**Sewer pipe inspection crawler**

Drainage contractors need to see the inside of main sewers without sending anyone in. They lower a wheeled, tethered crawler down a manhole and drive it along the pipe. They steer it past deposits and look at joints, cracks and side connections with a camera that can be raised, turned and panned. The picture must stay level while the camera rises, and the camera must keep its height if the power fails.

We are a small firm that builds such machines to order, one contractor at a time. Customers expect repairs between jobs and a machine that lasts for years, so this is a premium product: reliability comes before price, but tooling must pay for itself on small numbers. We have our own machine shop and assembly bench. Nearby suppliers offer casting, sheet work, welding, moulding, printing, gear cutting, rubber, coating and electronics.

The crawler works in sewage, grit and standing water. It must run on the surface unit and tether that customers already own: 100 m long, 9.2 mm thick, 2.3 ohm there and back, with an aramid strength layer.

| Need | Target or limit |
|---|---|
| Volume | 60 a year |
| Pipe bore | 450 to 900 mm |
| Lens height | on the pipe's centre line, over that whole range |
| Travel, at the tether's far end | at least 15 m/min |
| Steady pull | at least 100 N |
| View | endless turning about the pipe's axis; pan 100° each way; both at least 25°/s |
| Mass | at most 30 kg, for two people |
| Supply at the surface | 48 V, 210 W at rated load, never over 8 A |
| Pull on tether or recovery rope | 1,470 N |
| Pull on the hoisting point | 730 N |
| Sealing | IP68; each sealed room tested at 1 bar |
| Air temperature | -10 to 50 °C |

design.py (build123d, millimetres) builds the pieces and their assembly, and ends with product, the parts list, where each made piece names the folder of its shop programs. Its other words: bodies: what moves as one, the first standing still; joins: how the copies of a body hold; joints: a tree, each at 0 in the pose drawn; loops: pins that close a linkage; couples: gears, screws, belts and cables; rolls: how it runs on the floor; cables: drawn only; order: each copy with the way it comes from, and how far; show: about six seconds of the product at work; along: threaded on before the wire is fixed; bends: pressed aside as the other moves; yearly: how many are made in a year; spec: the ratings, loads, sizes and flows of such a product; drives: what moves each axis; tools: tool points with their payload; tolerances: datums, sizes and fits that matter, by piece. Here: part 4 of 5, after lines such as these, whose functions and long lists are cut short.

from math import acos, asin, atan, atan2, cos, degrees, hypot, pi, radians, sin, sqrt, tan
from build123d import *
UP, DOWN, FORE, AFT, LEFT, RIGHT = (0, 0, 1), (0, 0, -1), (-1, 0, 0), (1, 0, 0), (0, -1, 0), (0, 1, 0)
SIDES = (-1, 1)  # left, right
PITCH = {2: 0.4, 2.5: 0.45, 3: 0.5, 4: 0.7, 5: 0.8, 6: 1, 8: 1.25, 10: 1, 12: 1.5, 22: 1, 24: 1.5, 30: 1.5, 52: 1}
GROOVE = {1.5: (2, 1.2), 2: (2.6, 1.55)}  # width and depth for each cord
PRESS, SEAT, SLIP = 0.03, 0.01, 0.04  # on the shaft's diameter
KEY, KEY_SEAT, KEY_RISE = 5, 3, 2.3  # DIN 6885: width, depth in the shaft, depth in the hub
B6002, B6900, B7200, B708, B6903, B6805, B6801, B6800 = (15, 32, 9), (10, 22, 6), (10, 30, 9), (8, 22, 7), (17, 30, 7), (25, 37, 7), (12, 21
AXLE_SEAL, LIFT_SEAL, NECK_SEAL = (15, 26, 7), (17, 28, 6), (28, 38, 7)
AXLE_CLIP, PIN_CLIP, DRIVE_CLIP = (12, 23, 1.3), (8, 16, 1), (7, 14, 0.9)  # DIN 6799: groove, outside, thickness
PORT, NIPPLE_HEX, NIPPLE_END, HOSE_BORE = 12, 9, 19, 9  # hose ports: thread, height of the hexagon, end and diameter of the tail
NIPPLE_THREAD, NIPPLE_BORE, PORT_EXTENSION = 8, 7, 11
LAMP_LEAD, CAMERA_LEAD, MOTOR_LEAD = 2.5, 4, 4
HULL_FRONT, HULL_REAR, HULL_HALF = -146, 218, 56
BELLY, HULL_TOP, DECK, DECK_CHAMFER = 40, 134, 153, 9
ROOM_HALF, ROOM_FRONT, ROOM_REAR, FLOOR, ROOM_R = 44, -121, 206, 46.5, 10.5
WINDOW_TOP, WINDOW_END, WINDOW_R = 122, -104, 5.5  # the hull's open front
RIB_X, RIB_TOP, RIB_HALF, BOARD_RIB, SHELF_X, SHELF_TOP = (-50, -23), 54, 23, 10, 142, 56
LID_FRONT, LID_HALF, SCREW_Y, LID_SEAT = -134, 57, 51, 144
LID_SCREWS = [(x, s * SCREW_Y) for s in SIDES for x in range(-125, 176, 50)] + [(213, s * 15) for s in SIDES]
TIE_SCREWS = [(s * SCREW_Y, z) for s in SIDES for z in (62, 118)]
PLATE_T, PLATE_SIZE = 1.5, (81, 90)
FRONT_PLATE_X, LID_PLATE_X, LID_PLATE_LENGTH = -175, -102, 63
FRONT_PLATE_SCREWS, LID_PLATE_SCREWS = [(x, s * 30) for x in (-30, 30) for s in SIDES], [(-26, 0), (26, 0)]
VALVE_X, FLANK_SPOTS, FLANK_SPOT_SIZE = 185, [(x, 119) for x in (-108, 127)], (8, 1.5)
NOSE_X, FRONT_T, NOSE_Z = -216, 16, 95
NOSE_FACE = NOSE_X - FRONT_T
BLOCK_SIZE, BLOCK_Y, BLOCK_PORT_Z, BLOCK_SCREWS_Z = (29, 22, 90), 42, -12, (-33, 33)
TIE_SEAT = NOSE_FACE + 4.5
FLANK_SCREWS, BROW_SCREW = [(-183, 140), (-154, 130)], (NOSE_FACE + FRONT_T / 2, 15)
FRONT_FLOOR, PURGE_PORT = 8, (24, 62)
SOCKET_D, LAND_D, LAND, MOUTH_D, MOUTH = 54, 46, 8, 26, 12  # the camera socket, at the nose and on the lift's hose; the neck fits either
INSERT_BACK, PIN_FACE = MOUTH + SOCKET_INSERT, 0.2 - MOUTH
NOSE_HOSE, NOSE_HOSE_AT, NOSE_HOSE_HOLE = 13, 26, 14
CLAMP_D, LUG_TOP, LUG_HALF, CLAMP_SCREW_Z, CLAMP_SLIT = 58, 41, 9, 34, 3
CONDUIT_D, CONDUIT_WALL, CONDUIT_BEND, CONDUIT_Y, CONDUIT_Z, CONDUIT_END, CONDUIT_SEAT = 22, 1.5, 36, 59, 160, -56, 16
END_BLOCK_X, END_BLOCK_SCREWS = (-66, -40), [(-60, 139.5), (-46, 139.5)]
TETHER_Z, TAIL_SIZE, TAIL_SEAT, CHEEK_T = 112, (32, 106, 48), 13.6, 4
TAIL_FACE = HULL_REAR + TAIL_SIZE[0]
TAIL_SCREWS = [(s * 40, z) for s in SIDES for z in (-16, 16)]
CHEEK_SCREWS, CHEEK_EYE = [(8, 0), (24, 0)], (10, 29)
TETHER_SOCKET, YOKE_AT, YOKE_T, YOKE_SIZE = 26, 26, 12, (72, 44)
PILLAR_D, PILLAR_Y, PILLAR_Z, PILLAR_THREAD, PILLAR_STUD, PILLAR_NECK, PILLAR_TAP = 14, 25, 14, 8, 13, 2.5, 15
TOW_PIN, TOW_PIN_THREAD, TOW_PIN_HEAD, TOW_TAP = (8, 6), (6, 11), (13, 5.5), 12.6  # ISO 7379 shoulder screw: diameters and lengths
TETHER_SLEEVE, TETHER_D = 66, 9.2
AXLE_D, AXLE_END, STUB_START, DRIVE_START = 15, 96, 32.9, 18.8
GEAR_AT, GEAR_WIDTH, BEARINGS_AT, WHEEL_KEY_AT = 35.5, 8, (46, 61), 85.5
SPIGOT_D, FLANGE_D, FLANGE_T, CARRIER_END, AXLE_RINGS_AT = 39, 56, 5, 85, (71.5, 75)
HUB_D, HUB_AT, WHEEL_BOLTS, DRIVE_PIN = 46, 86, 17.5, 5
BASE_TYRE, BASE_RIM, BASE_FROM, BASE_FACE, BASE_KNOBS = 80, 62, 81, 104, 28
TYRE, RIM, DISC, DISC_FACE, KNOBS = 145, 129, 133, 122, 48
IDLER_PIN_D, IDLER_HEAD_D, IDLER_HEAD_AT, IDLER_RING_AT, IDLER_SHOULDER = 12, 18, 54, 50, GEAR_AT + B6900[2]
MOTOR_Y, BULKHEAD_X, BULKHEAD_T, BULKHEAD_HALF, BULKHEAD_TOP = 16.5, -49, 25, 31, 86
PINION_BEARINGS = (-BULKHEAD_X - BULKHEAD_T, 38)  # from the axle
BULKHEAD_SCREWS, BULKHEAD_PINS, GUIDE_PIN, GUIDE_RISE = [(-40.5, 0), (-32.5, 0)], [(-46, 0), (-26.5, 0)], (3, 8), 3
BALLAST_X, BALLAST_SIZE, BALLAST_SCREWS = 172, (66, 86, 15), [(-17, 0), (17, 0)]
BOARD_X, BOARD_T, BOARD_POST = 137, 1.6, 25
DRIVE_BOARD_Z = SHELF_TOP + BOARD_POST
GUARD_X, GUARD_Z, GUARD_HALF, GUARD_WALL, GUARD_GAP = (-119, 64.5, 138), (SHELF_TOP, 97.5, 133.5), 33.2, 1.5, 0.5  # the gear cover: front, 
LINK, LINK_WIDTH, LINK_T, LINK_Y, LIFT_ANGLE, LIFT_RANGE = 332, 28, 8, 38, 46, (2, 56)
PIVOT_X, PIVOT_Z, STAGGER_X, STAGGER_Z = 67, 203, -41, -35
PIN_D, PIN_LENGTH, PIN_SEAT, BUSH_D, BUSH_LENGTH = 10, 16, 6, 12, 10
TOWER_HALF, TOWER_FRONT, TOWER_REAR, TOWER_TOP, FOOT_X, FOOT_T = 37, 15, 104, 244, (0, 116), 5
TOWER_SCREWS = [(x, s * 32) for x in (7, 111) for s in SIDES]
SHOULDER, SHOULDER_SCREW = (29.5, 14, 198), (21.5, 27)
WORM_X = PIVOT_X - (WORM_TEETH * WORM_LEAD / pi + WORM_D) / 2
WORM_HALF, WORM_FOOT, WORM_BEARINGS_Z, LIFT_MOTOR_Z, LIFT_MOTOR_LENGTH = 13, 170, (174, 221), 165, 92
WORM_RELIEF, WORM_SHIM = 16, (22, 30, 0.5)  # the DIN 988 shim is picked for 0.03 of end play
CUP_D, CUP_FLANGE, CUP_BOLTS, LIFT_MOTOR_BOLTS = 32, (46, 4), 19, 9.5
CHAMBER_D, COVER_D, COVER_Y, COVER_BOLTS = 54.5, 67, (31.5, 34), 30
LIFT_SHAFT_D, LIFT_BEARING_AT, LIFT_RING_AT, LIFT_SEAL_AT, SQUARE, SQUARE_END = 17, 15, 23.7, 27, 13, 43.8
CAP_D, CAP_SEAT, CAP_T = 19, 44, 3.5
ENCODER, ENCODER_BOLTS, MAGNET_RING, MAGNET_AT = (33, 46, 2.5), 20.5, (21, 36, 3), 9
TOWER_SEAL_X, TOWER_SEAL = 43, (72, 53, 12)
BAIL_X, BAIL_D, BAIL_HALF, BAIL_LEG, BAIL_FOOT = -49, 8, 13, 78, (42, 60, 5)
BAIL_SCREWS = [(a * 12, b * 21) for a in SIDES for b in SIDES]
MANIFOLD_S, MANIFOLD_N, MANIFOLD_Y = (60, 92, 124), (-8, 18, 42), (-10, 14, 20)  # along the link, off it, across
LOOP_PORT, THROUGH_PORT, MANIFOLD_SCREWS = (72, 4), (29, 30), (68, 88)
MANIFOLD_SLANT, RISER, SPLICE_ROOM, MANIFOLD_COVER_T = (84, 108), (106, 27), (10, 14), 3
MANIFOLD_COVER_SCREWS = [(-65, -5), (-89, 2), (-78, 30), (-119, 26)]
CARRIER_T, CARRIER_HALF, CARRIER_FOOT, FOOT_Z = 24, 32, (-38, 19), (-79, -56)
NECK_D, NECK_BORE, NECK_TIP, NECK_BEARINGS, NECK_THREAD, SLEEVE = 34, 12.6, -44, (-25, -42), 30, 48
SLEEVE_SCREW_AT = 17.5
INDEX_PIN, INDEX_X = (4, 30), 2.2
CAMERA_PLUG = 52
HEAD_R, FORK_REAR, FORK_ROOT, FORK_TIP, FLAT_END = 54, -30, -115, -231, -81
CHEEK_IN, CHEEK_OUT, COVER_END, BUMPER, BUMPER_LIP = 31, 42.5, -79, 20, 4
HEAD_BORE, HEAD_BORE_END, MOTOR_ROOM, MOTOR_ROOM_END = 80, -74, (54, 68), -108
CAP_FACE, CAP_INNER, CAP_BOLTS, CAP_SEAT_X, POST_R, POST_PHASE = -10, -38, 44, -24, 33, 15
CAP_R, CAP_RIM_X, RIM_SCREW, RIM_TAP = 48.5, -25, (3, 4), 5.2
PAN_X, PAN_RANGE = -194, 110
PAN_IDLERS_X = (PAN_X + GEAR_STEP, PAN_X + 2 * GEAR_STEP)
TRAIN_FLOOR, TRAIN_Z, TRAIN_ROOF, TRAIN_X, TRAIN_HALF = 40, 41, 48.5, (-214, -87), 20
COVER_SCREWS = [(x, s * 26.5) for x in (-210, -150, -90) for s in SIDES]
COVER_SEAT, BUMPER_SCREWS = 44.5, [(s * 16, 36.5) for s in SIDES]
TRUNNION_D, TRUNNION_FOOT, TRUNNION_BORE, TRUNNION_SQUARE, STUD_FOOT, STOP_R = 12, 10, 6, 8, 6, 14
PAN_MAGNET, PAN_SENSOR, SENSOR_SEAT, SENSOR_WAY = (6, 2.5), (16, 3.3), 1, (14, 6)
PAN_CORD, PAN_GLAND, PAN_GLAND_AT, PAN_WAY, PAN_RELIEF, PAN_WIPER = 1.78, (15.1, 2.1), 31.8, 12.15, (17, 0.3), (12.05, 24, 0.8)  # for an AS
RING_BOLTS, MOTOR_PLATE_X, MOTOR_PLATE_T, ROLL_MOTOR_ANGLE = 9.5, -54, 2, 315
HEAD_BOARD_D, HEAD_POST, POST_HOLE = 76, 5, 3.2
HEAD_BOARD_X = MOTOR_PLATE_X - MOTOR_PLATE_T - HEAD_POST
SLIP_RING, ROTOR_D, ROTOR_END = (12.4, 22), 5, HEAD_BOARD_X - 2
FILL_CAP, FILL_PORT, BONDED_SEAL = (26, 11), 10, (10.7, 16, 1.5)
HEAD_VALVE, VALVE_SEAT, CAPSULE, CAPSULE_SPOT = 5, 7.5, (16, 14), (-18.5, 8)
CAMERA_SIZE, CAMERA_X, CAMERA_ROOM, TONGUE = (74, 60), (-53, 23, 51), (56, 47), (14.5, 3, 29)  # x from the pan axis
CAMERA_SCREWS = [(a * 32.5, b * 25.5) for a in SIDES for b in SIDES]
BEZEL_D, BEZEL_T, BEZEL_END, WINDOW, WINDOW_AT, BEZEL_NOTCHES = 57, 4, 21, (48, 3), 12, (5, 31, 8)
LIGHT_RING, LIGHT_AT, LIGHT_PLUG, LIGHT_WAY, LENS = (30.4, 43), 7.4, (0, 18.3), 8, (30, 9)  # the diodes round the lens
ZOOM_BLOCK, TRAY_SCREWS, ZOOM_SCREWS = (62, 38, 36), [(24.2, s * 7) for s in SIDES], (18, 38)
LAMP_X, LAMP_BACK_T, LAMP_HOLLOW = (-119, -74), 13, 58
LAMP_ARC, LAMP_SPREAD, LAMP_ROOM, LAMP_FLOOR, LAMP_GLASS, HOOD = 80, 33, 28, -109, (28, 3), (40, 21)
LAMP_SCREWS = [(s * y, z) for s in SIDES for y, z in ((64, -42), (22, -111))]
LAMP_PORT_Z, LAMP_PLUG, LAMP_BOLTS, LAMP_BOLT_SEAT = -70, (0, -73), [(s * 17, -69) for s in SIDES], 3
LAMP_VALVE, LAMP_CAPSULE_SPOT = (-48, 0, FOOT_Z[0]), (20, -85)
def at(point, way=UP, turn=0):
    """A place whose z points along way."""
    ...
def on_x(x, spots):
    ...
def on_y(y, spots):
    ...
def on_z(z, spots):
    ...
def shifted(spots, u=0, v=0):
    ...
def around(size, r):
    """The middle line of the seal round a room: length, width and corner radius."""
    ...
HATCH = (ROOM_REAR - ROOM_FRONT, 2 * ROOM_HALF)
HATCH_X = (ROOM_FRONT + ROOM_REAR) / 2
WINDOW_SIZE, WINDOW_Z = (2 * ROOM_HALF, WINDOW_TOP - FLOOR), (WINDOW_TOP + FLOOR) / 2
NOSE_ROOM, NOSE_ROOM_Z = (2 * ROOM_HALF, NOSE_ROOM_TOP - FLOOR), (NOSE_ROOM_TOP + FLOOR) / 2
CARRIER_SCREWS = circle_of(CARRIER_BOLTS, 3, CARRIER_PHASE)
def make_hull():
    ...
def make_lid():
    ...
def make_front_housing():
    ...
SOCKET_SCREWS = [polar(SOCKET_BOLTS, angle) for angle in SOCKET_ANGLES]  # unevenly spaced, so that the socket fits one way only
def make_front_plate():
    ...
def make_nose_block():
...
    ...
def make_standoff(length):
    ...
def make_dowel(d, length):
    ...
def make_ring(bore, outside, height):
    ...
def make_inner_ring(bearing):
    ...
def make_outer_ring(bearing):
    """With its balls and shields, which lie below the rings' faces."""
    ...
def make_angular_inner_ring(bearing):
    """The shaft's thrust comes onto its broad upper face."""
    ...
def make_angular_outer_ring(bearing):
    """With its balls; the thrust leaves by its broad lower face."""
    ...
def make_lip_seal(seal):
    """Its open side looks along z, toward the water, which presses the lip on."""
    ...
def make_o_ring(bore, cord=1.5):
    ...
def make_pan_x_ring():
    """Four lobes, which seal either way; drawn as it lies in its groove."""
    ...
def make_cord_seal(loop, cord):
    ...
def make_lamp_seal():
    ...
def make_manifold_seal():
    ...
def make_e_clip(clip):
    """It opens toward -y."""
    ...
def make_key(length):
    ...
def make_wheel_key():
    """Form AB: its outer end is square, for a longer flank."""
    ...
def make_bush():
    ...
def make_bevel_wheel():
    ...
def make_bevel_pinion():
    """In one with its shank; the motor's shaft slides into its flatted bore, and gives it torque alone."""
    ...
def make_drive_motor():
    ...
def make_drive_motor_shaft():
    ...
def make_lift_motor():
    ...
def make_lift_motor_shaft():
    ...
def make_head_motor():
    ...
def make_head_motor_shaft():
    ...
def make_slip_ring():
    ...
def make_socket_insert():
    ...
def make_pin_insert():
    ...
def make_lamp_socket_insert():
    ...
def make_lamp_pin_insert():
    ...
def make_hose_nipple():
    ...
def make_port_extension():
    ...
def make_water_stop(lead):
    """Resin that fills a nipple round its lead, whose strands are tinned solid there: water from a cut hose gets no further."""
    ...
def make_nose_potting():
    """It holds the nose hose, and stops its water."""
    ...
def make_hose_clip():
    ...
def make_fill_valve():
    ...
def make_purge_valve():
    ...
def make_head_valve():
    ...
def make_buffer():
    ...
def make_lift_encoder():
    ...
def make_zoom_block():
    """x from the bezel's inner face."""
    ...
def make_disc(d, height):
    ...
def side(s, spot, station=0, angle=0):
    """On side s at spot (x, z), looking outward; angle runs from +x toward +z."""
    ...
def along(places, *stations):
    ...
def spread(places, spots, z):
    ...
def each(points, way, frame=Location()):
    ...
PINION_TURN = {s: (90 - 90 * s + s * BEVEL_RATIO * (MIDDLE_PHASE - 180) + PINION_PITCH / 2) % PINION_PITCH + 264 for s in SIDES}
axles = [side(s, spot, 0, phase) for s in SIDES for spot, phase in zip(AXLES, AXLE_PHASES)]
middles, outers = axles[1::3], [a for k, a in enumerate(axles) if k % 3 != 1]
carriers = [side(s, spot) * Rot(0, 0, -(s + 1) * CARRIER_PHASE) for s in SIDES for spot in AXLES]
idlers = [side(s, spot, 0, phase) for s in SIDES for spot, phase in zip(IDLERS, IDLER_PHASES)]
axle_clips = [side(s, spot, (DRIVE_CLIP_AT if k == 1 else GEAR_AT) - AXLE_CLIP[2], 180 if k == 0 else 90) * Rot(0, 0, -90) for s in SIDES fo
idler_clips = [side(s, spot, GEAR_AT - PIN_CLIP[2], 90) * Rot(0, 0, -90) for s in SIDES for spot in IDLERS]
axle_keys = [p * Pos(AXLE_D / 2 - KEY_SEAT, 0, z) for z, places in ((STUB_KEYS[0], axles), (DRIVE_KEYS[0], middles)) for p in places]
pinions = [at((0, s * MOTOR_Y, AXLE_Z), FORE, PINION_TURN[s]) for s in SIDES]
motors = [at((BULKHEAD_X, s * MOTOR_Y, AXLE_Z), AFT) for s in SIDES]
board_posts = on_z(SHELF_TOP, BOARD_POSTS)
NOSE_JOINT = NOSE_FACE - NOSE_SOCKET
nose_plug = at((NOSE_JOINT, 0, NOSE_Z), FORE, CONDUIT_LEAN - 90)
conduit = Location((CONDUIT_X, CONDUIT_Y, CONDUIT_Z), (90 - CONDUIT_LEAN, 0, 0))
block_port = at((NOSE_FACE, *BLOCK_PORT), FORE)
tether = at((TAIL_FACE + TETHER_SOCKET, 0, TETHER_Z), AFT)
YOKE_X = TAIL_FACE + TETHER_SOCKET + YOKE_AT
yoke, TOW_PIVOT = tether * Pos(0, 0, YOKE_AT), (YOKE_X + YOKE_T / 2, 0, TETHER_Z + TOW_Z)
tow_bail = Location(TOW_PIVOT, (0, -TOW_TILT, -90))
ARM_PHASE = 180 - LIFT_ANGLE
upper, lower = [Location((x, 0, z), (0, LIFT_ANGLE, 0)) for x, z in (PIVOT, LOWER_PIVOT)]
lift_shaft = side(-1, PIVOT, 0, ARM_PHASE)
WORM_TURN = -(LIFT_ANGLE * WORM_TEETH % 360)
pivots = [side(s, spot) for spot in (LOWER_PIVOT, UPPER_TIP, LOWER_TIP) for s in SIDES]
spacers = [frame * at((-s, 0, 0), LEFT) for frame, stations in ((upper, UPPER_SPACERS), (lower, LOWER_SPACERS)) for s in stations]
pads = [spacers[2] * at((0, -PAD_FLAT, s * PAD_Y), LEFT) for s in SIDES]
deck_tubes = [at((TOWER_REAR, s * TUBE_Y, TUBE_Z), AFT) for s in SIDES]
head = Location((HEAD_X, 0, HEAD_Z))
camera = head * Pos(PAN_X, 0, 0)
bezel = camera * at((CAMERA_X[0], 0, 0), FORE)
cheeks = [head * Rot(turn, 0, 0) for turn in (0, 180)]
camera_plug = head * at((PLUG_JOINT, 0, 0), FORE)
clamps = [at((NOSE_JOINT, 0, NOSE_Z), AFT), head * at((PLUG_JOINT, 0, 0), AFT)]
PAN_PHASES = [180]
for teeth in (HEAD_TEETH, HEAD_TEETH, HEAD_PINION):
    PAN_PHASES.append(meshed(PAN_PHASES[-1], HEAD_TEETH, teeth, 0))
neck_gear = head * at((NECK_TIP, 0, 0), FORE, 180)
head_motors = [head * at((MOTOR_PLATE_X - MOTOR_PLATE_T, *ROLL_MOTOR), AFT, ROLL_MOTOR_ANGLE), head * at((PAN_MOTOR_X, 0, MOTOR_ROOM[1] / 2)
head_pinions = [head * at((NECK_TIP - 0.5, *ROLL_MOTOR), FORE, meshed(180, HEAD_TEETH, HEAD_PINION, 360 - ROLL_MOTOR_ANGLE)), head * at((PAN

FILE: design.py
nipples = [block_port * Pos(0, 0, BLOCK_SIZE[0] + PORT_EXTENSION), at((END_BLOCK_X[1], CONDUIT_Y, CONDUIT_Z), AFT), upper * at((-MANIFOLD_S[1], *THROUGH_PORT), AFT), upper * at((-LOOP_PORT[0], LOOP_PORT[1], MANIFOLD_N[1]), UP, 180),
           upper * at((-MANIFOLD_S[2], *THROUGH_PORT), FORE, 180), head * at((CARRIER_FOOT[1], 0, LAMP_PORT_Z), AFT), clamps[1] * Pos(0, 0, CAMERA_PLUG)]
LAMP_NIPPLES, CAMERA_NIPPLES = (1, 5, 6), (2, 3, 4, 7)
worm_foot, worm_top = at((WORM_X, 0, WORM_BEARINGS_Z[0])), at((WORM_X, 0, WORM_BEARINGS_Z[1] + B708[2]), DOWN)
plugs = [at((NOSE_JOINT, 0, NOSE_Z), FORE), camera_plug]  # each looks from its socket toward its pins, with the key on top
tether_face = at((TAIL_FACE + TETHER_FACE, 0, TETHER_Z), FORE)
SUNK = GROOVE[1.5][1] / 2  # a face seal's middle lies this far down its groove

if __name__ == "__main__":
    cap, sunk, button, o_ring = make_cap_screw, make_sunk_screw, make_button_screw, make_o_ring

    def copies(piece, places):
        return [place * piece for place in places]

    assembly = Compound(children=[
        Location() * make_hull(),  # Hull-1
        Location() * make_lid(),  # Lid-1
        Pos(HATCH_X, 0, HULL_TOP + 0.78) * make_cord_seal(around(HATCH, ROOM_R), 2),  # Lid seal-1
        *copies(cap(4, 20), each(on_z(LID_SEAT, LID_SCREWS), UP)),  # Lid screw
        Location() * make_front_housing(),  # Front housing-1
        at((HULL_FRONT - 0.78, 0, WINDOW_Z), AFT) * make_cord_seal(around(WINDOW_SIZE, WINDOW_R), 2),  # Hull seal-1
        Location() * make_front_plate(),  # Front plate-1
        at((NOSE_X + 0.78, 0, NOSE_ROOM_Z), AFT) * make_cord_seal(around(NOSE_ROOM, ROOM_R), 2),  # Front seal-1
        *copies(cap(4, 90), each(on_x(TIE_SEAT, TIE_SCREWS), FORE)),  # Tie screw
        Pos(FRONT_PLATE_X, 0, DECK) * make_front_deck_plate(),  # Front deck plate-1
        Pos(LID_PLATE_X, 0, DECK) * make_lid_deck_plate(),  # Lid deck plate-1
        *copies(button(3, 6), each(on_z(DECK + PLATE_T, shifted(FRONT_PLATE_SCREWS, FRONT_PLATE_X) + shifted(LID_PLATE_SCREWS, LID_PLATE_X)), UP)),  # Deck screw
        *copies(button(3, 5), [side(s, spot, HULL_HALF) for s in SIDES for spot in FLANK_SCREWS] + [at((*BROW_SCREW, DECK))]),  # Blanking screw
        Pos(NOSE_FACE, -BLOCK_Y, NOSE_Z) * make_nose_block(),  # Nose block-1
        *copies(cap(5, 30), each([(NOSE_FACE - BLOCK_SIZE[0] + 7, -BLOCK_Y, NOSE_Z + z) for z in BLOCK_SCREWS_Z], FORE)),  # Nose screw
        block_port * Pos(0, 0, -SUNK) * o_ring(15),  # Block O-ring-1
        block_port * make_lamp_socket_insert(),  # Lamp socket insert-1
        block_port * make_lamp_pin_insert(),  # Lamp pin insert-1
        head * at((CARRIER_FOOT[0] - SUNK, 0, LAMP_PORT_Z), AFT) * o_ring(9),  # Port O-ring-1
        at((NOSE_FACE, *PURGE_PORT), FORE) * make_purge_valve(),  # Purge valve-1
        at((NOSE_FACE, 0, NOSE_Z), FORE) * make_nose_socket(),  # Nose socket-1
        *copies(sunk(4, 16), each(on_x(NOSE_FACE + FRONT_FLOOR, shifted(SOCKET_SCREWS, 0, NOSE_Z)), AFT)),  # Socket screw
        at((NOSE_FACE + SUNK, 0, NOSE_Z), FORE) * o_ring(42),  # Socket O-ring-1
        nose_plug * make_nose_plug(),  # Nose plug-1
        *copies(o_ring(23), along(plugs, -6)),  # Plug O-ring
        *copies(make_socket_insert(), along(plugs, -MOUTH) + [tether_face]),  # Socket insert
        *copies(make_pin_insert(), along(plugs, PIN_FACE) + [tether_face]),  # Pin insert
        *copies(make_clamp_ring(), clamps),  # Clamp ring
        *copies(cap(4, 14), [p * at((3 - LUG_HALF, CLAMP_SCREW_Z, 0), FORE) for p in clamps]),  # Clamp screw
        conduit * make_conduit(),  # Conduit-1
        Location() * make_conduit_block(),  # Conduit block-1
        *copies(cap(4, 16), each(on_y(CONDUIT_Y + 7, END_BLOCK_SCREWS), RIGHT)),  # Conduit block screw
        block_port * Pos(0, 0, BLOCK_SIZE[0]) * make_port_extension(),  # Port extension-1
        *copies(make_hose_nipple(), nipples),  # Hose nipple
        *copies(make_water_stop(LAMP_LEAD), [nipples[k - 1] for k in LAMP_NIPPLES]),  # Lamp lead potting
        *copies(make_water_stop(CAMERA_LEAD), [nipples[k - 1] for k in CAMERA_NIPPLES]),  # Camera lead potting
        nose_plug * at((0, 0, NOSE_HOSE_AT), LEFT) * make_nose_potting(),  # Nose potting-1
        *copies(make_hose_clip(), nipples),  # Hose clip
        Pos(HULL_REAR, 0, TETHER_Z) * make_tail_block(),  # Tail block-1
        *copies(o_ring(28), each([(HULL_REAR + SUNK, 0, TETHER_Z), (TAIL_FACE - SUNK, 0, TETHER_Z)], AFT)),  # Tail O-ring
        *copies(cap(5, 20), each(on_x(HULL_REAR + TAIL_SEAT, shifted(TAIL_SCREWS, 0, TETHER_Z)), AFT)),  # Tail screw
        *copies(make_tail_cheek(), each([(HULL_REAR, y, TETHER_Z) for y in (-TAIL_SIZE[1] / 2, TAIL_SIZE[1] / 2 + CHEEK_T)], LEFT)),  # Tail cheek
        *copies(button(5, 12), [side(s, spot, TAIL_SIZE[1] / 2 + CHEEK_T) for s in SIDES for spot in shifted(CHEEK_SCREWS, HULL_REAR, TETHER_Z)]),  # Cheek screw
        at((TAIL_FACE, 0, TETHER_Z), AFT) * make_tether_socket(),  # Tether socket-1
        tether_face * Pos(0, 0, SUNK) * o_ring(22),  # Tether O-ring-1
        tether * make_tether_shell(),  # Tether shell-1
        tether * Pos(0, 0, SHELL_END - 12) * make_ring(TETHER_D, 12.6, 12),  # Tether grommet-1
        tether * make_coupling_nut(),  # Coupling nut-1
        yoke * make_tether_yoke(),  # Tether yoke-1
        *copies(make_yoke_pillar(), each(on_x(TAIL_FACE, shifted(PILLARS, 0, TETHER_Z)), AFT)),  # Yoke pillar
        *copies(cap(PILLAR_THREAD, 25), each(on_x(YOKE_X + YOKE_T, shifted(PILLARS, 0, TETHER_Z)), AFT)),  # Yoke screw
        tether * Pos(0, 0, YOKE_AT + YOKE_T) * make_tether_sleeve(),  # Tether sleeve-1
        tow_bail * make_tow_bail(),  # Tow bail-1
        *copies(make_tow_pin(), [yoke * at(*seat) for seat in TOW_SEATS]),  # Tow pin
        *copies(make_stub_axle(), outers),  # Stub axle
        *copies(make_drive_axle(), middles),  # Drive axle
        *copies(make_inner_ring(B6002), along(axles, *BEARINGS_AT)),  # Axle bearing inner ring
        *copies(make_outer_ring(B6002), along(carriers, *BEARINGS_AT)),  # Axle bearing outer ring
        *copies(make_seal_carrier(), carriers),  # Seal carrier
        *copies(o_ring(AXLE_D), along(carriers, *[s + 1 for s in AXLE_RINGS_AT])),  # Axle O-ring
        *copies(make_lip_seal(AXLE_SEAL), along(carriers, AXLE_SEAL_AT)),  # Axle lip seal
        *copies(o_ring(36), along(carriers, CARRIER_RING_AT + 1)),  # Carrier O-ring
        *copies(cap(4, 12), spread(carriers, CARRIER_SCREWS, HULL_HALF + FLANGE_T)),  # Carrier screw
        *copies(make_key(AXLE_KEY), axle_keys),  # Axle key
        *copies(make_wheel_key(), spread(axles, [(AXLE_D / 2 - KEY_SEAT, 0)], WHEEL_KEY_AT)),  # Wheel key
        *copies(make_axle_gear(), axles),  # Axle gear
        *copies(make_e_clip(AXLE_CLIP), axle_clips),  # Axle clip

        *copies(make_idler_pin(), idlers),  # Idler pin
        *copies(o_ring(9), along(idlers, IDLER_RING_AT + 1)),  # Idler O-ring
        *copies(make_idler_gear(), idlers),  # Idler gear
        *copies(make_inner_ring(B6900), along(idlers, GEAR_AT)),  # Idler bearing inner ring
        *copies(make_outer_ring(B6900), along(idlers, GEAR_AT)),  # Idler bearing outer ring
        *copies(make_e_clip(PIN_CLIP), idler_clips + [head * Pos(x, 0, STUD_CLIP_AT + 0.05) for x in PAN_IDLERS_X]),  # Pin clip
        *copies(make_bevel_wheel(), along(middles, MOTOR_Y)),  # Bevel wheel
        *copies(make_bevel_pinion(), pinions),  # Bevel pinion
        *copies(make_inner_ring(B6801), along(pinions, PINION_BEARINGS[0])),  # Pinion head bearing inner ring
        *copies(make_outer_ring(B6801), along(pinions, PINION_BEARINGS[0])),  # Pinion head bearing outer ring
        *copies(make_inner_ring(B6800), along(pinions, PINION_BEARINGS[1])),  # Pinion tail bearing inner ring
        *copies(make_outer_ring(B6800), along(pinions, PINION_BEARINGS[1])),  # Pinion tail bearing outer ring
        Location() * make_motor_bulkhead(),  # Motor bulkhead-1
        *copies(make_drive_motor(), motors),  # Drive motor
        *copies(make_drive_motor_shaft(), [p * Rot(0, 0, -PINION_TURN[s]) for p, s in zip(motors, SIDES)]),  # Drive motor shaft
        *copies(button(3, 30), spread(motors, MOTOR_SCREWS, BULKHEAD_T)),  # Drive motor screw
        *copies(make_dowel(*GUIDE_PIN), each(on_z(RIB_TOP + GUIDE_RISE - GUIDE_PIN[1], BULKHEAD_PINS), UP)),  # Bulkhead pin
        *copies(cap(4, 40), each(on_z(BULKHEAD_TOP, BULKHEAD_SCREWS), UP)),  # Bulkhead screw
        Pos(BALLAST_X, 0, SHELF_TOP) * make_ballast(),  # Ballast-1
        *copies(sunk(5, 25), each(on_z(SHELF_TOP + BALLAST_SIZE[2], shifted(BALLAST_SCREWS, BALLAST_X)), UP)),  # Ballast screw
        *copies(make_standoff(BOARD_POST), each(board_posts, UP)),  # Board standoff
        Location() * make_gear_cover(),  # Gear cover-1
        *copies(button(3, 6), each(on_z(SHELF_TOP + GUARD_WALL, GUARD_SCREWS), UP)),  # Gear cover screw
        Pos(BOARD_X, 0, DRIVE_BOARD_Z) * make_drive_board(),  # Drive board-1
        *copies(button(3, 5), along(each(board_posts, UP), BOARD_POST + BOARD_T) + each(on_x(HEAD_BOARD_X - BOARD_T, POSTS), FORE, head)),  # Board screw
        *copies(make_wheel_hub(), axles),  # Wheel hub
        *copies(make_base_wheel(), axles),  # Base wheel
        *copies(make_base_tyre(), along(axles, BASE_FROM + BASE_TYRE_WIDTH / 2)),  # Base tyre
        *copies(cap(4, 12), spread(axles, WHEEL_SCREWS, BASE_FACE - 4.2)),  # Hub screw
        *copies(sunk(6, 20), along(middles, BASE_FACE)),  # Wheel screw
        *copies(make_disc_wheel(), outers),  # Disc wheel
        *copies(make_tyre(), along(outers, BASE_FACE + TYRE_WIDTH / 2)),  # Tyre
        *copies(make_dowel(DRIVE_PIN, 16), spread(outers, WHEEL_PINS, BASE_FACE - 7.5)),  # Drive pin
        *copies(make_wheel_bolt(), outers),  # Wheel bolt
        *copies(sunk(6, 16), along(outers, DISC_FACE)),  # Disc screw
        Location() * make_lift_housing(),  # Lift housing-1
        Pos(TOWER_SEAL_X, 0, DECK - 0.78) * make_cord_seal(TOWER_SEAL, 2),  # Lift housing seal-1
        *copies(cap(4, 12), each(on_z(DECK + FOOT_T, TOWER_SCREWS), UP)),  # Lift housing screw
        Pos(*SHOULDER_SCREW, SHOULDER[2]) * cap(8, 12),  # Shoulder screw-1
        side(-1, PIVOT) * make_lift_cover(),  # Lift cover-1
        side(-1, PIVOT, 26) * o_ring(52),  # Lift cover O-ring-1
        *copies(sunk(2.5, 8), spread([side(-1, PIVOT)], LIFT_COVER_SCREWS, COVER_Y[1])),  # Lift cover screw
        lift_shaft * make_lift_shaft(),  # Lift shaft-1
        lift_shaft * Pos(LIFT_SHAFT_D / 2 - KEY_SEAT, 0, LIFT_KEY_AT) * make_key(LIFT_KEY),  # Lift key-1
        lift_shaft * make_worm_wheel(),  # Worm wheel-1
        *copies(make_inner_ring(B6903), [side(s, PIVOT, LIFT_BEARING_AT) for s in SIDES]),  # Lift bearing inner ring
        *copies(make_outer_ring(B6903), [side(s, PIVOT, LIFT_BEARING_AT) for s in SIDES]),  # Lift bearing outer ring
        *copies(o_ring(14), [side(s, PIVOT, LIFT_RING_AT + 1) for s in SIDES]),  # Lift shaft O-ring
        *copies(make_lip_seal(LIFT_SEAL), [side(s, PIVOT, LIFT_SEAL_AT) for s in SIDES]),  # Lift lip seal
        side(1, PIVOT, ENCODER_AT) * make_lift_encoder(),  # Lift encoder-1
        *copies(cap(2, 6), each(on_y(ENCODER_AT, shifted(ENCODER_SCREWS, *PIVOT)), LEFT)),  # Encoder screw
        side(1, PIVOT, MAGNET_AT) * make_ring(*MAGNET_RING),  # Encoder magnet-1
        at((WORM_X, 0, PIVOT_Z), UP, WORM_TURN) * make_worm(),  # Worm-1
        worm_foot * make_angular_inner_ring(B7200),  # Worm foot bearing inner ring-1
        worm_foot * make_angular_outer_ring(B7200),  # Worm foot bearing outer ring-1
        worm_top * make_angular_inner_ring(B708),  # Worm top bearing inner ring-1
        worm_top * make_angular_outer_ring(B708),  # Worm top bearing outer ring-1
        Pos(WORM_X, 0, CUP_RIM) * make_ring(*WORM_SHIM),  # Worm shim-1
        Pos(WORM_X, 0, 0) * make_motor_cup(),  # Motor cup-1
        *copies(cap(3, 10), each(on_z(DECK - CUP_FLANGE[1], shifted(CUP_SCREWS, WORM_X)), DOWN)),  # Cup screw
        Pos(WORM_X, 0, LIFT_MOTOR_Z) * make_lift_motor(),  # Lift motor-1
        at((WORM_X, 0, LIFT_MOTOR_Z), UP, WORM_TURN) * make_lift_motor_shaft(),  # Lift motor shaft-1
        *copies(cap(2.5, 8), each(on_z(CUP_TOP, shifted(LIFT_MOTOR_SCREWS, WORM_X)), UP)),  # Lift motor screw
        *copies(o_ring(25), along(deck_tubes, -SUNK)),  # Tube O-ring
        deck_tubes[0] * make_desiccant_tube(),  # Desiccant tube-1
        deck_tubes[1] * make_sonde_tube(),  # Sonde tube-1
        deck_tubes[0] * Pos(0, 0, -CARTRIDGE_OUT) * make_disc(17, 102),  # Desiccant cartridge-1
        deck_tubes[1] * Pos(0, 0, -CARTRIDGE_OUT) * make_disc(17, 102),  # Sonde-1
        Pos(VALVE_X, 0, DECK) * make_fill_valve(),  # Fill valve-1
        Pos(BAIL_X, 0, DECK) * make_bail_foot(),  # Bail foot-1
        at((BAIL_X, 0, DECK + 1), LEFT) * make_hoist_bail(),  # Hoist bail-1
        *copies(cap(4, 12), each(on_z(DECK + BAIL_FOOT[2], shifted(BAIL_SCREWS, BAIL_X)), UP)),  # Bail screw
        side(-1, PIVOT, LINK_Y, ARM_PHASE) * make_left_upper_link(),  # Left upper link-1
        side(1, PIVOT, LINK_Y, ARM_PHASE) * make_right_upper_link(),  # Right upper link-1
        *copies(make_lower_link(), [side(s, LOWER_PIVOT, LINK_Y, ARM_PHASE) for s in SIDES]),  # Lower link
        *copies(make_shaft_cap(), [side(s, PIVOT, CAP_SEAT) for s in SIDES]),  # Shaft cap
        *copies(sunk(5, 12), [side(s, PIVOT, CAP_SEAT + CAP_T) for s in SIDES]),  # Shaft screw
        *copies(make_link_spacer(), spacers[:2]),  # Link spacer
        spacers[2] * make_rest_spacer(),  # Rest spacer-1
        *copies(make_buffer(), pads),  # Rest pad
        *copies(sunk(5, 16), [p * Rot(turn, 0, 0) * Pos(0, 0, LINK_Y + LINK_T) for turn in (0, 180) for p in spacers] + each([(-s, LINK_Y + LINK_T, 0) for s in MANIFOLD_SCREWS], RIGHT, upper)),  # Link screw
        *copies(make_bush(), along(pivots, TOWER_HALF)),  # Pivot bush
        *copies(make_dowel(PIN_D, PIN_LENGTH), along(pivots, LINK_Y + PIN_SEAT - PIN_LENGTH)),  # Pivot pin
        upper * make_manifold(),  # Manifold-1
        upper * Pos(0, 0, MANIFOLD_N[0] + SUNK) * make_manifold_seal(),  # Manifold seal-1
        upper * Pos(0, 0, MANIFOLD_N[0] - MANIFOLD_COVER_T) * make_manifold_cover(),  # Manifold cover-1
        *copies(button(3, 8), each(on_z(MANIFOLD_N[0] - MANIFOLD_COVER_T, MANIFOLD_COVER_SCREWS), DOWN, upper)),  # Manifold cover screw
        head * make_camera_carrier(),  # Camera carrier-1
        head * make_neck(),  # Neck-1
        head * Pos(INDEX_X, 0, NECK_D / 2 - 4.8) * make_dowel(*INDEX_PIN),  # Index pin-1
        head * at((CARRIER_T, 0, 0), AFT) * make_neck_sleeve(),  # Neck sleeve-1
        head * Pos(CARRIER_T + SLEEVE_SCREW_AT, 0, (MOUTH_D - SLIP) / 2 + 12) * make_set_screw(4, 12),  # Sleeve screw-1
        camera_plug * make_camera_plug(),  # Camera plug-1
        head * make_rear_cap(),  # Rear cap-1
        *copies(make_inner_ring(B6805), each([(x, 0, 0) for x in NECK_BEARINGS], AFT, head)),  # Neck bearing inner ring
        *copies(make_outer_ring(B6805), each([(x, 0, 0) for x in NECK_BEARINGS], AFT, head)),  # Neck bearing outer ring
        head * at((CAP_FACE - NECK_SEAL[2], 0, 0), AFT) * make_lip_seal(NECK_SEAL),  # Neck lip seal-1
        head * at((HEAD_RING_X + 1, 0, 0), AFT) * o_ring(77),  # Rear cap O-ring-1
        *copies(cap(3, 12), each(on_x(CAP_SEAT_X, CAP_SCREWS), AFT, head)),  # Rear cap screw
        neck_gear * make_neck_gear(),  # Neck gear-1
        neck_gear * Pos(0, 0, NECK_GEAR_T) * make_slip_ring(),  # Slip ring-1
        head * at((ROTOR_END, 0, 0), AFT) * make_disc(ROTOR_D, 19.9),  # Slip ring rotor-1
        *copies(sunk(2.5, 10), spread([neck_gear], GEAR_SCREWS, NECK_GEAR_T)),  # Neck gear screw
        *copies(cap(2.5, 6), spread([neck_gear], RING_SCREWS, NECK_GEAR_T + 1.5)),  # Slip ring screw
        *copies(make_standoff(CAP_INNER - MOTOR_PLATE_X), each(on_x(CAP_INNER, POSTS), FORE, head)),  # Long standoff
        head * at((MOTOR_PLATE_X, 0, 0), FORE) * make_motor_plate(),  # Motor plate-1
        *copies(make_standoff(HEAD_POST), each(on_x(HEAD_BOARD_X + HEAD_POST, POSTS), FORE, head)),  # Short standoff
        head * at((HEAD_BOARD_X, 0, 0), FORE) * make_head_board(),  # Head board-1
        *copies(make_head_motor(), head_motors),  # Head motor
        *copies(make_head_motor_shaft(), [head_pinions[0] * at((0, 0, 11.5), DOWN), head_pinions[1] * Pos(0, 0, MOTOR_ROOM[1] / 2 - TRAIN_Z)]),  # Head motor shaft
        *copies(make_head_pinion(), head_pinions),  # Head pinion
        *copies(cap(2, 6), spread(head_motors[:1], HEAD_MOTOR_SCREWS, MOTOR_PLATE_T)),  # Rotate motor screw
        *copies(sunk(2, 10), spread(head_motors[1:], HEAD_MOTOR_SCREWS, TRAIN_FLOOR - MOTOR_ROOM[1] / 2)),  # Pan motor screw
        head * make_fork(),  # Fork-1
        head * at((FORK_ROOT - BONDED_SEAL[2], 0, 0), FORE) * make_head_fill_cap(),  # Head fill cap-1
        head * at((FORK_ROOT, 0, 0), FORE) * make_ring(*BONDED_SEAL),  # Fill cap washer-1
        head * at((FORK_ROOT - BONDED_SEAL[2] - VALVE_SEAT, 0, 0), FORE) * make_head_valve(),  # Head valve-1
        head * at((MOTOR_ROOM_END, *CAPSULE_SPOT), AFT) * make_disc(*CAPSULE),  # Head desiccant-1
        *copies(make_cheek_cover(), cheeks),  # Cheek cover
        *copies(make_cord_seal(around(TRAIN_SIZE, TRAIN_R), 1.5), spread(cheeks, [(TRAIN_MID, 0)], CHEEK_OUT - SUNK)),  # Cheek seal
        *copies(cap(2.5, 8), spread(cheeks, COVER_SCREWS, COVER_SEAT)),  # Cheek cover screw
        *copies(make_bumper(), [p * Pos(FORK_TIP, 0, 0) for p in cheeks]),  # Bumper
        *copies(cap(4, 20), [p for frame in cheeks for p in each(on_x(FORK_TIP - BUMPER + 8, BUMPER_SCREWS), FORE, frame)]),  # Bumper screw
        *copies(make_inner_ring(B6801), spread(cheeks, [(PAN_X, 0)], TRAIN_FLOOR - B6801[2])),  # Pan bearing inner ring
        *copies(make_outer_ring(B6801), spread(cheeks, [(PAN_X, 0)], TRAIN_FLOOR - B6801[2])),  # Pan bearing outer ring
        *copies(make_pan_x_ring(), spread(cheeks, [(PAN_X, 0)], PAN_GLAND_AT + PAN_GLAND[1] / 2)),  # Pan X-ring
        *copies(make_ring(*PAN_WIPER), spread(cheeks, [(PAN_X, 0)], CAMERA_WALL[1])),  # Pan washer
        *copies(o_ring(9.5), spread(cheeks, [(PAN_X, 0)], CAMERA_WALL[1] - RING_SEAT[1] / 2)),  # Trunnion O-ring
        camera * make_drive_trunnion(),  # Drive trunnion-1
        camera * Rot(180, 0, 0) * make_hollow_trunnion(),  # Hollow trunnion-1
        camera * at((0, 0, TRUNNION_CLIP_AT - DRIVE_CLIP[2]), UP, 90) * make_e_clip(DRIVE_CLIP),  # Drive trunnion clip-1
        camera * at((0, 0, -TRUNNION_CLIP_AT), UP, 90) * make_e_clip(PIN_CLIP),  # Hollow trunnion clip-1
        camera * Pos(0, 0, DRIVE_TRUNNION_TOP - PAN_MAGNET[1]) * make_disc(*PAN_MAGNET),  # Pan magnet-1
        head * Pos(PAN_X, 0, TRAIN_ROOF + SENSOR_SEAT - PAN_SENSOR[1]) * make_disc(*PAN_SENSOR),  # Pan sensor-1
        *copies(make_gear_stud(), [head * Pos(x, 0, 0) for x in PAN_IDLERS_X]),  # Gear stud
        *copies(make_pan_gear(), [head * at((x, 0, TRAIN_Z), UP, phase) for x, phase in zip((PAN_X, *PAN_IDLERS_X), PAN_PHASES)]),  # Pan gear
        camera * Pos(-STOP_R, 0, TRAIN_FLOOR - 1.5) * make_dowel(*STOP_PIN),  # Pan stop pin-1
        camera * make_camera_body(),  # Camera body-1
        camera * make_camera_back(),  # Camera back-1
        *copies(make_cord_seal(CAMERA_SEAL, 1.5), each([(x + SUNK, 0, 0) for x in CAMERA_X[:2]], AFT, camera)),  # Camera seal
        *copies(cap(3, 20), each(on_x(CAMERA_X[1] + 14, CAMERA_SCREWS), AFT, camera)),  # Camera back screw
        bezel * make_lens_bezel(),  # Lens bezel-1
        *copies(sunk(3, 10), spread([bezel], CAMERA_SCREWS, BEZEL_T)),  # Bezel screw
        bezel * Pos(0, 0, LIGHT_AT) * make_light_ring(),  # Light ring-1
        bezel * Pos(0, 0, LENS[1]) * make_ring(26, LENS[0], WINDOW_AT - LENS[1]),  # Lens baffle-1
        bezel * Pos(0, 0, WINDOW_AT - SUNK) * o_ring(RING_BORE),  # Window O-ring-1
        bezel * Pos(0, 0, WINDOW_AT) * make_disc(*WINDOW),  # Camera window-1
        bezel * make_window_ring(),  # Window ring-1
        camera * Pos(CAMERA_X[0], 0, 0) * make_camera_tray(),  # Camera tray-1
        *copies(cap(3, 10), each(on_x(CAMERA_X[0] + 5, TRAY_SCREWS), AFT, camera)),  # Tray screw
        camera * Pos(CAMERA_X[0], 0, 0) * make_zoom_block(),  # Zoom camera-1
        *copies(cap(2.5, 6), each([(CAMERA_X[0] + x, ZOOM_BLOCK[1] / 2 + 2, 0) for x in ZOOM_SCREWS], RIGHT, camera)),  # Zoom camera screw
        head * make_lamp_body(),  # Lamp body-1
        head * make_lamp_back(),  # Lamp back-1
        head * at((LAMP_X[1] - SUNK, 0, 0), AFT) * make_lamp_seal(),  # Lamp seal-1
        *copies(cap(3, 16), each(on_x(LAMP_X[1] + LAMP_BACK_T - 3, LAMP_SCREWS), AFT, head)),  # Lamp back screw
        head * at(LAMP_VALVE, DOWN) * make_head_valve(),  # Lamp valve-1
        head * at((LAMP_X[1] + LAMP_BACK_T - 3, *LAMP_CAPSULE_SPOT), FORE) * make_disc(*CAPSULE),  # Lamp desiccant-1
        *copies(make_set_screw(*RIM_SCREW), [head * at(*seat) for seat in CAP_RIM_SEATS + LAMP_RIM_SEATS]),  # Rim screw
        head * at((LAMP_FLOOR + BOARD_T, 0, 0), FORE, 180) * make_lamp_board(),  # Lamp board-1
        *copies(button(3, 6), each(on_x(LAMP_FLOOR + BOARD_T, LAMP_BOARD_SCREWS), AFT, head)),  # Lamp board screw
        *copies(o_ring(25), each(on_x(LAMP_X[0] + LAMP_GLASS[1] + SUNK, LAMP_WINDOWS), AFT, head)),  # Lamp O-ring
        *copies(make_disc(*LAMP_GLASS), each(on_x(LAMP_X[0], LAMP_WINDOWS), AFT, head)),  # Lamp window
        head * make_lamp_bezel(),  # Lamp bezel-1
        *copies(sunk(3, 8), each(on_x(LAMP_X[0] - 3, LAMP_BEZEL_SCREWS), FORE, head)),  # Lamp bezel screw
        *copies(cap(5, 50), each(on_x(LAMP_BOLT_SEAT, LAMP_BOLTS), AFT, head)),  # Lamp bolt
    ])


# ======== The product
AL, SHEET, STAINLESS, PLATE, BRASS, POM, GEAR_STEEL = "aluminium 6061-T6", "aluminium 5052-H32", "stainless steel 303", "stainless steel 304", "brass C360", "acetal (POM)", "case-hardening steel 16MnCr5"
SATIN, BRIGHT, BLACK, STEEL = "anodised aluminium", "polished aluminium", "#161618 paint", "stainless steel"


def made(material, finish, *names):
    return {name: {"folder": name.lower().replace(" ", "_"), "material": material, "finish": finish} for name in names}


def bought(what, *names, **more):
    return {name: {"bought": what, **more} for name in names}


def screws(kind, *names):
    return bought(kind, *names, finish=STEEL)


def locked(kind, *names):
    return screws(f"{kind} with thread lock", *names)


def rubber(what, *names):
    return bought(what, *names, finish="black rubber", material="rubber NBR")


def bearing(size, name):
    return bought(f"BEARING {size}", f"{name} inner ring", f"{name} outer ring")


def angular_bearing(size, name):
    return bought(f"angular contact ball bearing {size}, greased", f"{name} inner ring", f"{name} outer ring", finish="steel", material="bearing steel 100Cr6")


def thread(size, start, end, male=False):
    return {"male": male, "d": size, "pitch": PITCH[size], "from": list(start), "to": list(end)}


def axial(size, start, end, male=False):
    return thread(size, (0, 0, start), (0, 0, end), male)


def face_threads(spots, size):
    return [thread(size, (x, y, 0), (x, y, -2 * size - 0.5)) for x, y in spots]


def standoff(length, name):
    return bought(f"hexagon standoff M3 x {length}, male and female", name, finish="brass", material="brass", threads=[axial(3, 0, -6, True), axial(3, length, length - min(7, length - 0.6))])


def gearmotor(what, name, grams, spots, size):
    return {**bought(what, name, finish="blackened steel", grams=grams, threads=face_threads(spots, size)), **bought(what, f"{name} shaft", finish="steel", material="steel C45")}


pieces = {
    **made(AL, SATIN, "Lid", "Front plate", "Nose block", "Conduit block", "Seal carrier", "Motor bulkhead", "Wheel hub", "Base wheel", "Disc wheel", "Lift housing", "Motor cup",
           "Left upper link", "Right upper link", "Lower link", "Link spacer", "Rest spacer", "Manifold", "Camera carrier", "Rear cap", "Fork", "Cheek cover", "Camera tray", "Lamp body", "Lamp back", "Desiccant tube"),
    **made(AL, BRIGHT, "Hull", "Front housing", "Nose socket", "Nose plug", "Neck sleeve", "Camera plug", "Lift cover", "Tether yoke", "Tether sleeve", "Camera back", "Lens bezel", "Clamp ring"),
    **made(AL, BLACK, "Camera body", "Lamp bezel"),
    **made(SHEET, "#59626f paint", "Front deck plate"), **made(SHEET, "#8d8f96 paint", "Lid deck plate"), **made(SHEET, SATIN, "Manifold cover", "Motor plate"),
    **made(STAINLESS, STEEL, "Tail block", "Tether socket", "Tether shell", "Yoke pillar", "Stub axle", "Drive axle", "Wheel bolt", "Idler pin",
           "Lift shaft", "Shaft cap", "Neck", "Drive trunnion", "Hollow trunnion", "Gear stud", "Head fill cap"),
    **made(PLATE, STEEL, "Conduit", "Tail cheek", "Tow bail", "Hoist bail", "Bail foot"),
    **made(BRASS, "chrome", "Coupling nut"), **made(BRASS, "brass", "Pan gear", "Head pinion", "Neck gear"),
    **made(POM, "black plastic", "Bumper", "Window ring", "Sonde tube"), **made("PA12", "white plastic", "Gear cover"),
    **made(GEAR_STEEL, "steel", "Axle gear", "Idler gear"), **made("mild steel S235", "zinc steel", "Ballast"),
    **made("rubber NR", "black rubber", "Tyre", "Base tyre"), **made("FR4", "green", "Drive board", "Head board", "Lamp board", "Light ring"),
    **screws("ISO4762 M2.5x6", "Zoom camera screw", "Slip ring screw"), **screws("ISO4762 M2.5x8", "Cheek cover screw"), **screws("ISO4762 M3x10", "Tray screw"), **screws("ISO4762 M3x12", "Rear cap screw"),
    **screws("ISO4762 M3x16", "Lamp back screw"), **screws("ISO4762 M3x20", "Camera back screw"), **screws("ISO4762 M4x16", "Conduit block screw"), **screws("ISO4762 M4x20", "Lid screw", "Bumper screw"),
    **screws("ISO4762 M4x90", "Tie screw"), **screws("ISO4762 M5x20", "Tail screw"), **screws("ISO4762 M5x30", "Nose screw"), **screws("ISO4762 M8x25", "Yoke screw"), **screws("ISO4762 M8x12", "Shoulder screw"),
    **screws("ISO10642 M2.5x8", "Lift cover screw"), **screws("ISO10642 M3x8", "Lamp bezel screw"), **screws("ISO10642 M3x10", "Bezel screw"),
    **screws("ISO7380 M3x5", "Board screw", "Blanking screw"), **screws("ISO7380 M3x6", "Deck screw", "Lamp board screw"), **screws("ISO7380 M3x8", "Manifold cover screw"), **screws("ISO7380 M5x12", "Cheek screw"),
    **locked("ISO4762 M2x6", "Rotate motor screw", "Encoder screw"), **locked("ISO4762 M2.5x8", "Lift motor screw"), **locked("ISO4762 M3x10", "Cup screw"), **locked("ISO4762 M4x14", "Clamp screw"),
    **locked("ISO4762 M4x12", "Carrier screw", "Hub screw", "Lift housing screw", "Bail screw"), **locked("ISO4762 M4x40", "Bulkhead screw"), **locked("ISO10642 M5x25", "Ballast screw"), **locked("ISO4762 M5x50", "Lamp bolt"),
    **locked("ISO10642 M2x10", "Pan motor screw"), **locked("ISO10642 M2.5x10", "Neck gear screw"), **locked("ISO7380 M3x30", "Drive motor screw"), **locked("ISO10642 M4x16", "Socket screw"),
    **locked("ISO10642 M5x12", "Shaft screw"), **locked("ISO7380 M3x6", "Gear cover screw"),
    **locked("ISO10642 M5x16", "Link screw"), **locked("ISO10642 M6x20", "Wheel screw"), **locked("ISO10642 M6x16", "Disc screw"), **locked("ISO4026 M4x12", "Sleeve screw"), **locked("ISO4026 M3x4", "Rim screw"),
    **bought("stainless shoulder screw ISO 7379, 8 x 6, M6, with thread lock", "Tow pin", finish=STEEL, material=PLATE, threads=[axial(TOW_PIN_THREAD[0], 0, -TOW_PIN_THREAD[1], True)]),
    **bought("hardened dowel pin ISO 8734, 3 x 6", "Pan stop pin", finish=STEEL, material="stainless steel 420"), **screws("ISO2338 4x30", "Index pin"), **screws("ISO2338 5x16", "Drive pin"), **screws("ISO2338 10x16", "Pivot pin"),
    **screws("ISO2338 3x8", "Bulkhead pin"), **bought("DIN6799 12", "Axle clip"), **bought("DIN6799 8", "Pin clip", "Hollow trunnion clip"), **bought("DIN6799 7", "Drive trunnion clip"),
    **bought("parallel key DIN 6885 A 5 x 5 x 10", "Axle key", finish="steel", material="steel C45"), **bought("parallel key DIN 6885 A 5 x 5 x 18", "Lift key", finish="steel", material="steel C45"),
    **bought("stainless parallel key DIN 6885 AB 5 x 5 x 10, A4", "Wheel key", finish=STEEL, material="stainless steel 316"),
    **bearing(6002, "Axle bearing"), **bearing(6900, "Idler bearing"), **bearing(6903, "Lift bearing"),
    **angular_bearing("7200 B, 10 x 30 x 9, 40 degrees", "Worm foot bearing"), **angular_bearing("708 A, 8 x 22 x 7, 30 degrees", "Worm top bearing"),
    **bought("shim ring DIN 988, 22 x 30 x 0.5", "Worm shim", finish="steel", material="spring steel"),
    **bearing(6805, "Neck bearing"), **bearing(6801, "Pan bearing"), **bearing(6801, "Pinion head bearing"), **bearing(6800, "Pinion tail bearing"),
    **bought("flanged polymer bush 10 x 12 x 10", "Pivot bush", finish="dark grey plastic", material=POM),
    **rubber("ORING 9x1.5", "Port O-ring", "Idler O-ring"), **rubber("ORING 9.5x1.5", "Trunnion O-ring"), **rubber("ORING 14x1.5", "Lift shaft O-ring"), **rubber("ORING 15x1.5", "Axle O-ring", "Block O-ring"),

    **rubber("ORING 22x1.5", "Tether O-ring"), **rubber("ORING 23x1.5", "Plug O-ring"), **rubber("ORING 25x1.5", "Lamp O-ring", "Tube O-ring"), **rubber("ORING 28x1.5", "Tail O-ring"), **rubber("ORING 36x1.5", "Carrier O-ring"),
    **rubber("ORING 42x1.5", "Socket O-ring"), **rubber("ORING 45x1.5", "Window O-ring"), **rubber("ORING 52x1.5", "Lift cover O-ring"), **rubber("ORING 77x1.5", "Rear cap O-ring"),
    **rubber("O-ring 262 x 2, laid in its groove", "Lid seal"), **rubber("O-ring 104 x 2, laid in its groove", "Hull seal"), **rubber("O-ring 115 x 2, laid in its groove", "Front seal"),
    **rubber("O-ring 71 x 2, laid in its groove", "Lift housing seal"), **rubber("O-ring 103 x 1.5, laid in its groove", "Cheek seal"), **rubber("O-ring 63 x 1.5, laid in its groove", "Camera seal"),
    **rubber("O-ring 102 x 1.5, laid in its groove", "Lamp seal"), **rubber("O-ring 39 x 1.5, laid in its groove", "Manifold seal"), **rubber("flat rubber ring 26 x 30 x 3", "Lens baffle"),
    **rubber("radial shaft seal 15 x 26 x 7", "Axle lip seal"), **rubber("radial shaft seal 17 x 28 x 6", "Lift lip seal"), **rubber("double-acting radial shaft seal 28 x 38 x 7", "Neck lip seal"),
    **rubber("X-ring seal AS568-014, 12.42 x 1.78, double-acting, greased", "Pan X-ring"), **bought("PTFE washer 12 x 24 x 0.8", "Pan washer", finish="white plastic", material="PTFE"),
    **bought("polyurethane potting resin, 0.6 ml", "Lamp lead potting", finish="black plastic", grams=0.8), **bought("polyurethane potting resin, 0.5 ml", "Camera lead potting", finish="black plastic", grams=0.6),
    **bought("polyurethane potting resin, 1 ml", "Nose potting", finish="black plastic", grams=1.3),
    **bought("rubber buffer 15 x 15 with a stud M4 x 8", "Rest pad", finish="black rubber", material="rubber NBR", threads=[axial(4, 0, -8, True)]),
    **bought("bonded sealing washer 10.7 x 16 x 1.5", "Fill cap washer", finish=STEEL, material=PLATE), **rubber("cable gland seal 9 x 12.6 x 12", "Tether grommet"),
    **standoff(BOARD_POST, "Board standoff"), **standoff(CAP_INNER - MOTOR_PLATE_X, "Long standoff"), **standoff(HEAD_POST, "Short standoff"),
    **gearmotor("DC motor 48 V 73 W 10700 rpm, suppressed, planetary gearbox 63:1, with encoder", "Drive motor", 450, MOTOR_SCREWS, 3),
    **gearmotor("DC motor 12 V 20 W 10600 rpm, suppressed, planetary gearbox 246:1, with encoder, two flats on the shaft", "Lift motor", 220, LIFT_MOTOR_SCREWS, 2.5),
    **gearmotor("DC motor 12 V 3 W 6000 rpm, suppressed, planetary gearbox 400:1, with encoder and slip clutch", "Head motor", 50, HEAD_MOTOR_SCREWS, 2),
    **bought("hardened bevel gear, module 1, 45 teeth, bore 15", "Bevel wheel", finish="steel", material="steel C45"),
    **bought("hardened bevel pinion with shank, module 1, 15 teeth, flatted bore 6", "Bevel pinion", finish="steel", material="steel C45"),
    **bought("worm shaft, module 1.5, one start, hardened and ground, greased", "Worm", finish="steel", material=GEAR_STEEL),
    **bought("throated worm wheel, module 1.5, 33 teeth, bore 17, CuSn12Ni, greased", "Worm wheel", finish="bronze", material="phosphor bronze"),
    **bought("capsule slip ring 12.4 mm, 12 ways, 2 A", "Slip ring", "Slip ring rotor", finish="black plastic"),
    **bought("absolute magnetic ring encoder 46 mm, 5 V", "Lift encoder", finish="green plastic", grams=6), **bought("encoder magnet ring 21 x 36", "Encoder magnet", finish="blackened steel", grams=12),
    **bought("absolute magnetic angle sensor 16 mm, 5 V, analogue", "Pan sensor", finish="green plastic", grams=2), **bought("diametric magnet 6 x 2.5", "Pan magnet", finish="steel", grams=0.5),
    **bought("zoom camera block 10x, quarter-inch CCD, autofocus, 12 V 2 W", "Zoom camera", finish="black plastic", grams=100, threads=[thread(2.5, (x, ZOOM_BLOCK[1] / 2, 0), (x, ZOOM_BLOCK[1] / 2 - 5, 0)) for x in ZOOM_SCREWS]),
    **bought("sapphire window 48 x 3", "Camera window", finish="clear", material="glass"), **bought("toughened glass window 28 x 3", "Lamp window", finish="clear", material="glass"),
    **bought("keyed six-way socket insert 20 mm, 10 A", "Socket insert", finish="black plastic", grams=8), **bought("keyed six-way pin insert 20 mm, 10 A", "Pin insert", finish="black plastic", grams=7),
    **bought("sealed two-way socket insert 12 mm, 5 A", "Lamp socket insert", finish="black plastic", grams=2), **bought("sealed two-way pin insert 12 mm, 5 A", "Lamp pin insert", finish="black plastic", grams=2),
    **bought("hose nipple M12 x 1.5 with captive seal, for hose of 9 mm bore", "Hose nipple", finish="brass", material="brass", threads=[axial(PORT, 0, -NIPPLE_THREAD, True)]),
    **bought("thread extension M12 x 1.5 with captive seal", "Port extension", finish="brass", material="brass",
             threads=[axial(PORT, 0, -NIPPLE_THREAD, True), axial(PORT, PORT_EXTENSION, PORT_EXTENSION - NIPPLE_THREAD - 1)]),
    **bought("hose clip 12 to 20 mm", "Hose clip", finish=STEEL, grams=7),
    **bought("nitrogen fill valve M10 x 1 with captive seal and cap", "Fill valve", finish="brass", grams=22, threads=[axial(10, 0, -6, True)]),
    **bought("purge valve M12 x 1.5 with captive seal", "Purge valve", finish="brass", grams=18, threads=[axial(PORT, 0, -8, True)]),
    **bought("miniature gas fill valve M5 with captive seal and dust plug", "Head valve", "Lamp valve", finish="brass", grams=2, threads=[axial(HEAD_VALVE, 0, -6, True)]),
    **bought("battery locating sonde 512 Hz, 17 x 102", "Sonde", finish="red plastic", grams=60), **bought("silica gel cartridge 17 x 102", "Desiccant cartridge", finish="white plastic", grams=20),
    **bought("self-adhesive silica gel capsule 16 x 14", "Head desiccant", "Lamp desiccant", finish="white plastic", grams=3),
}
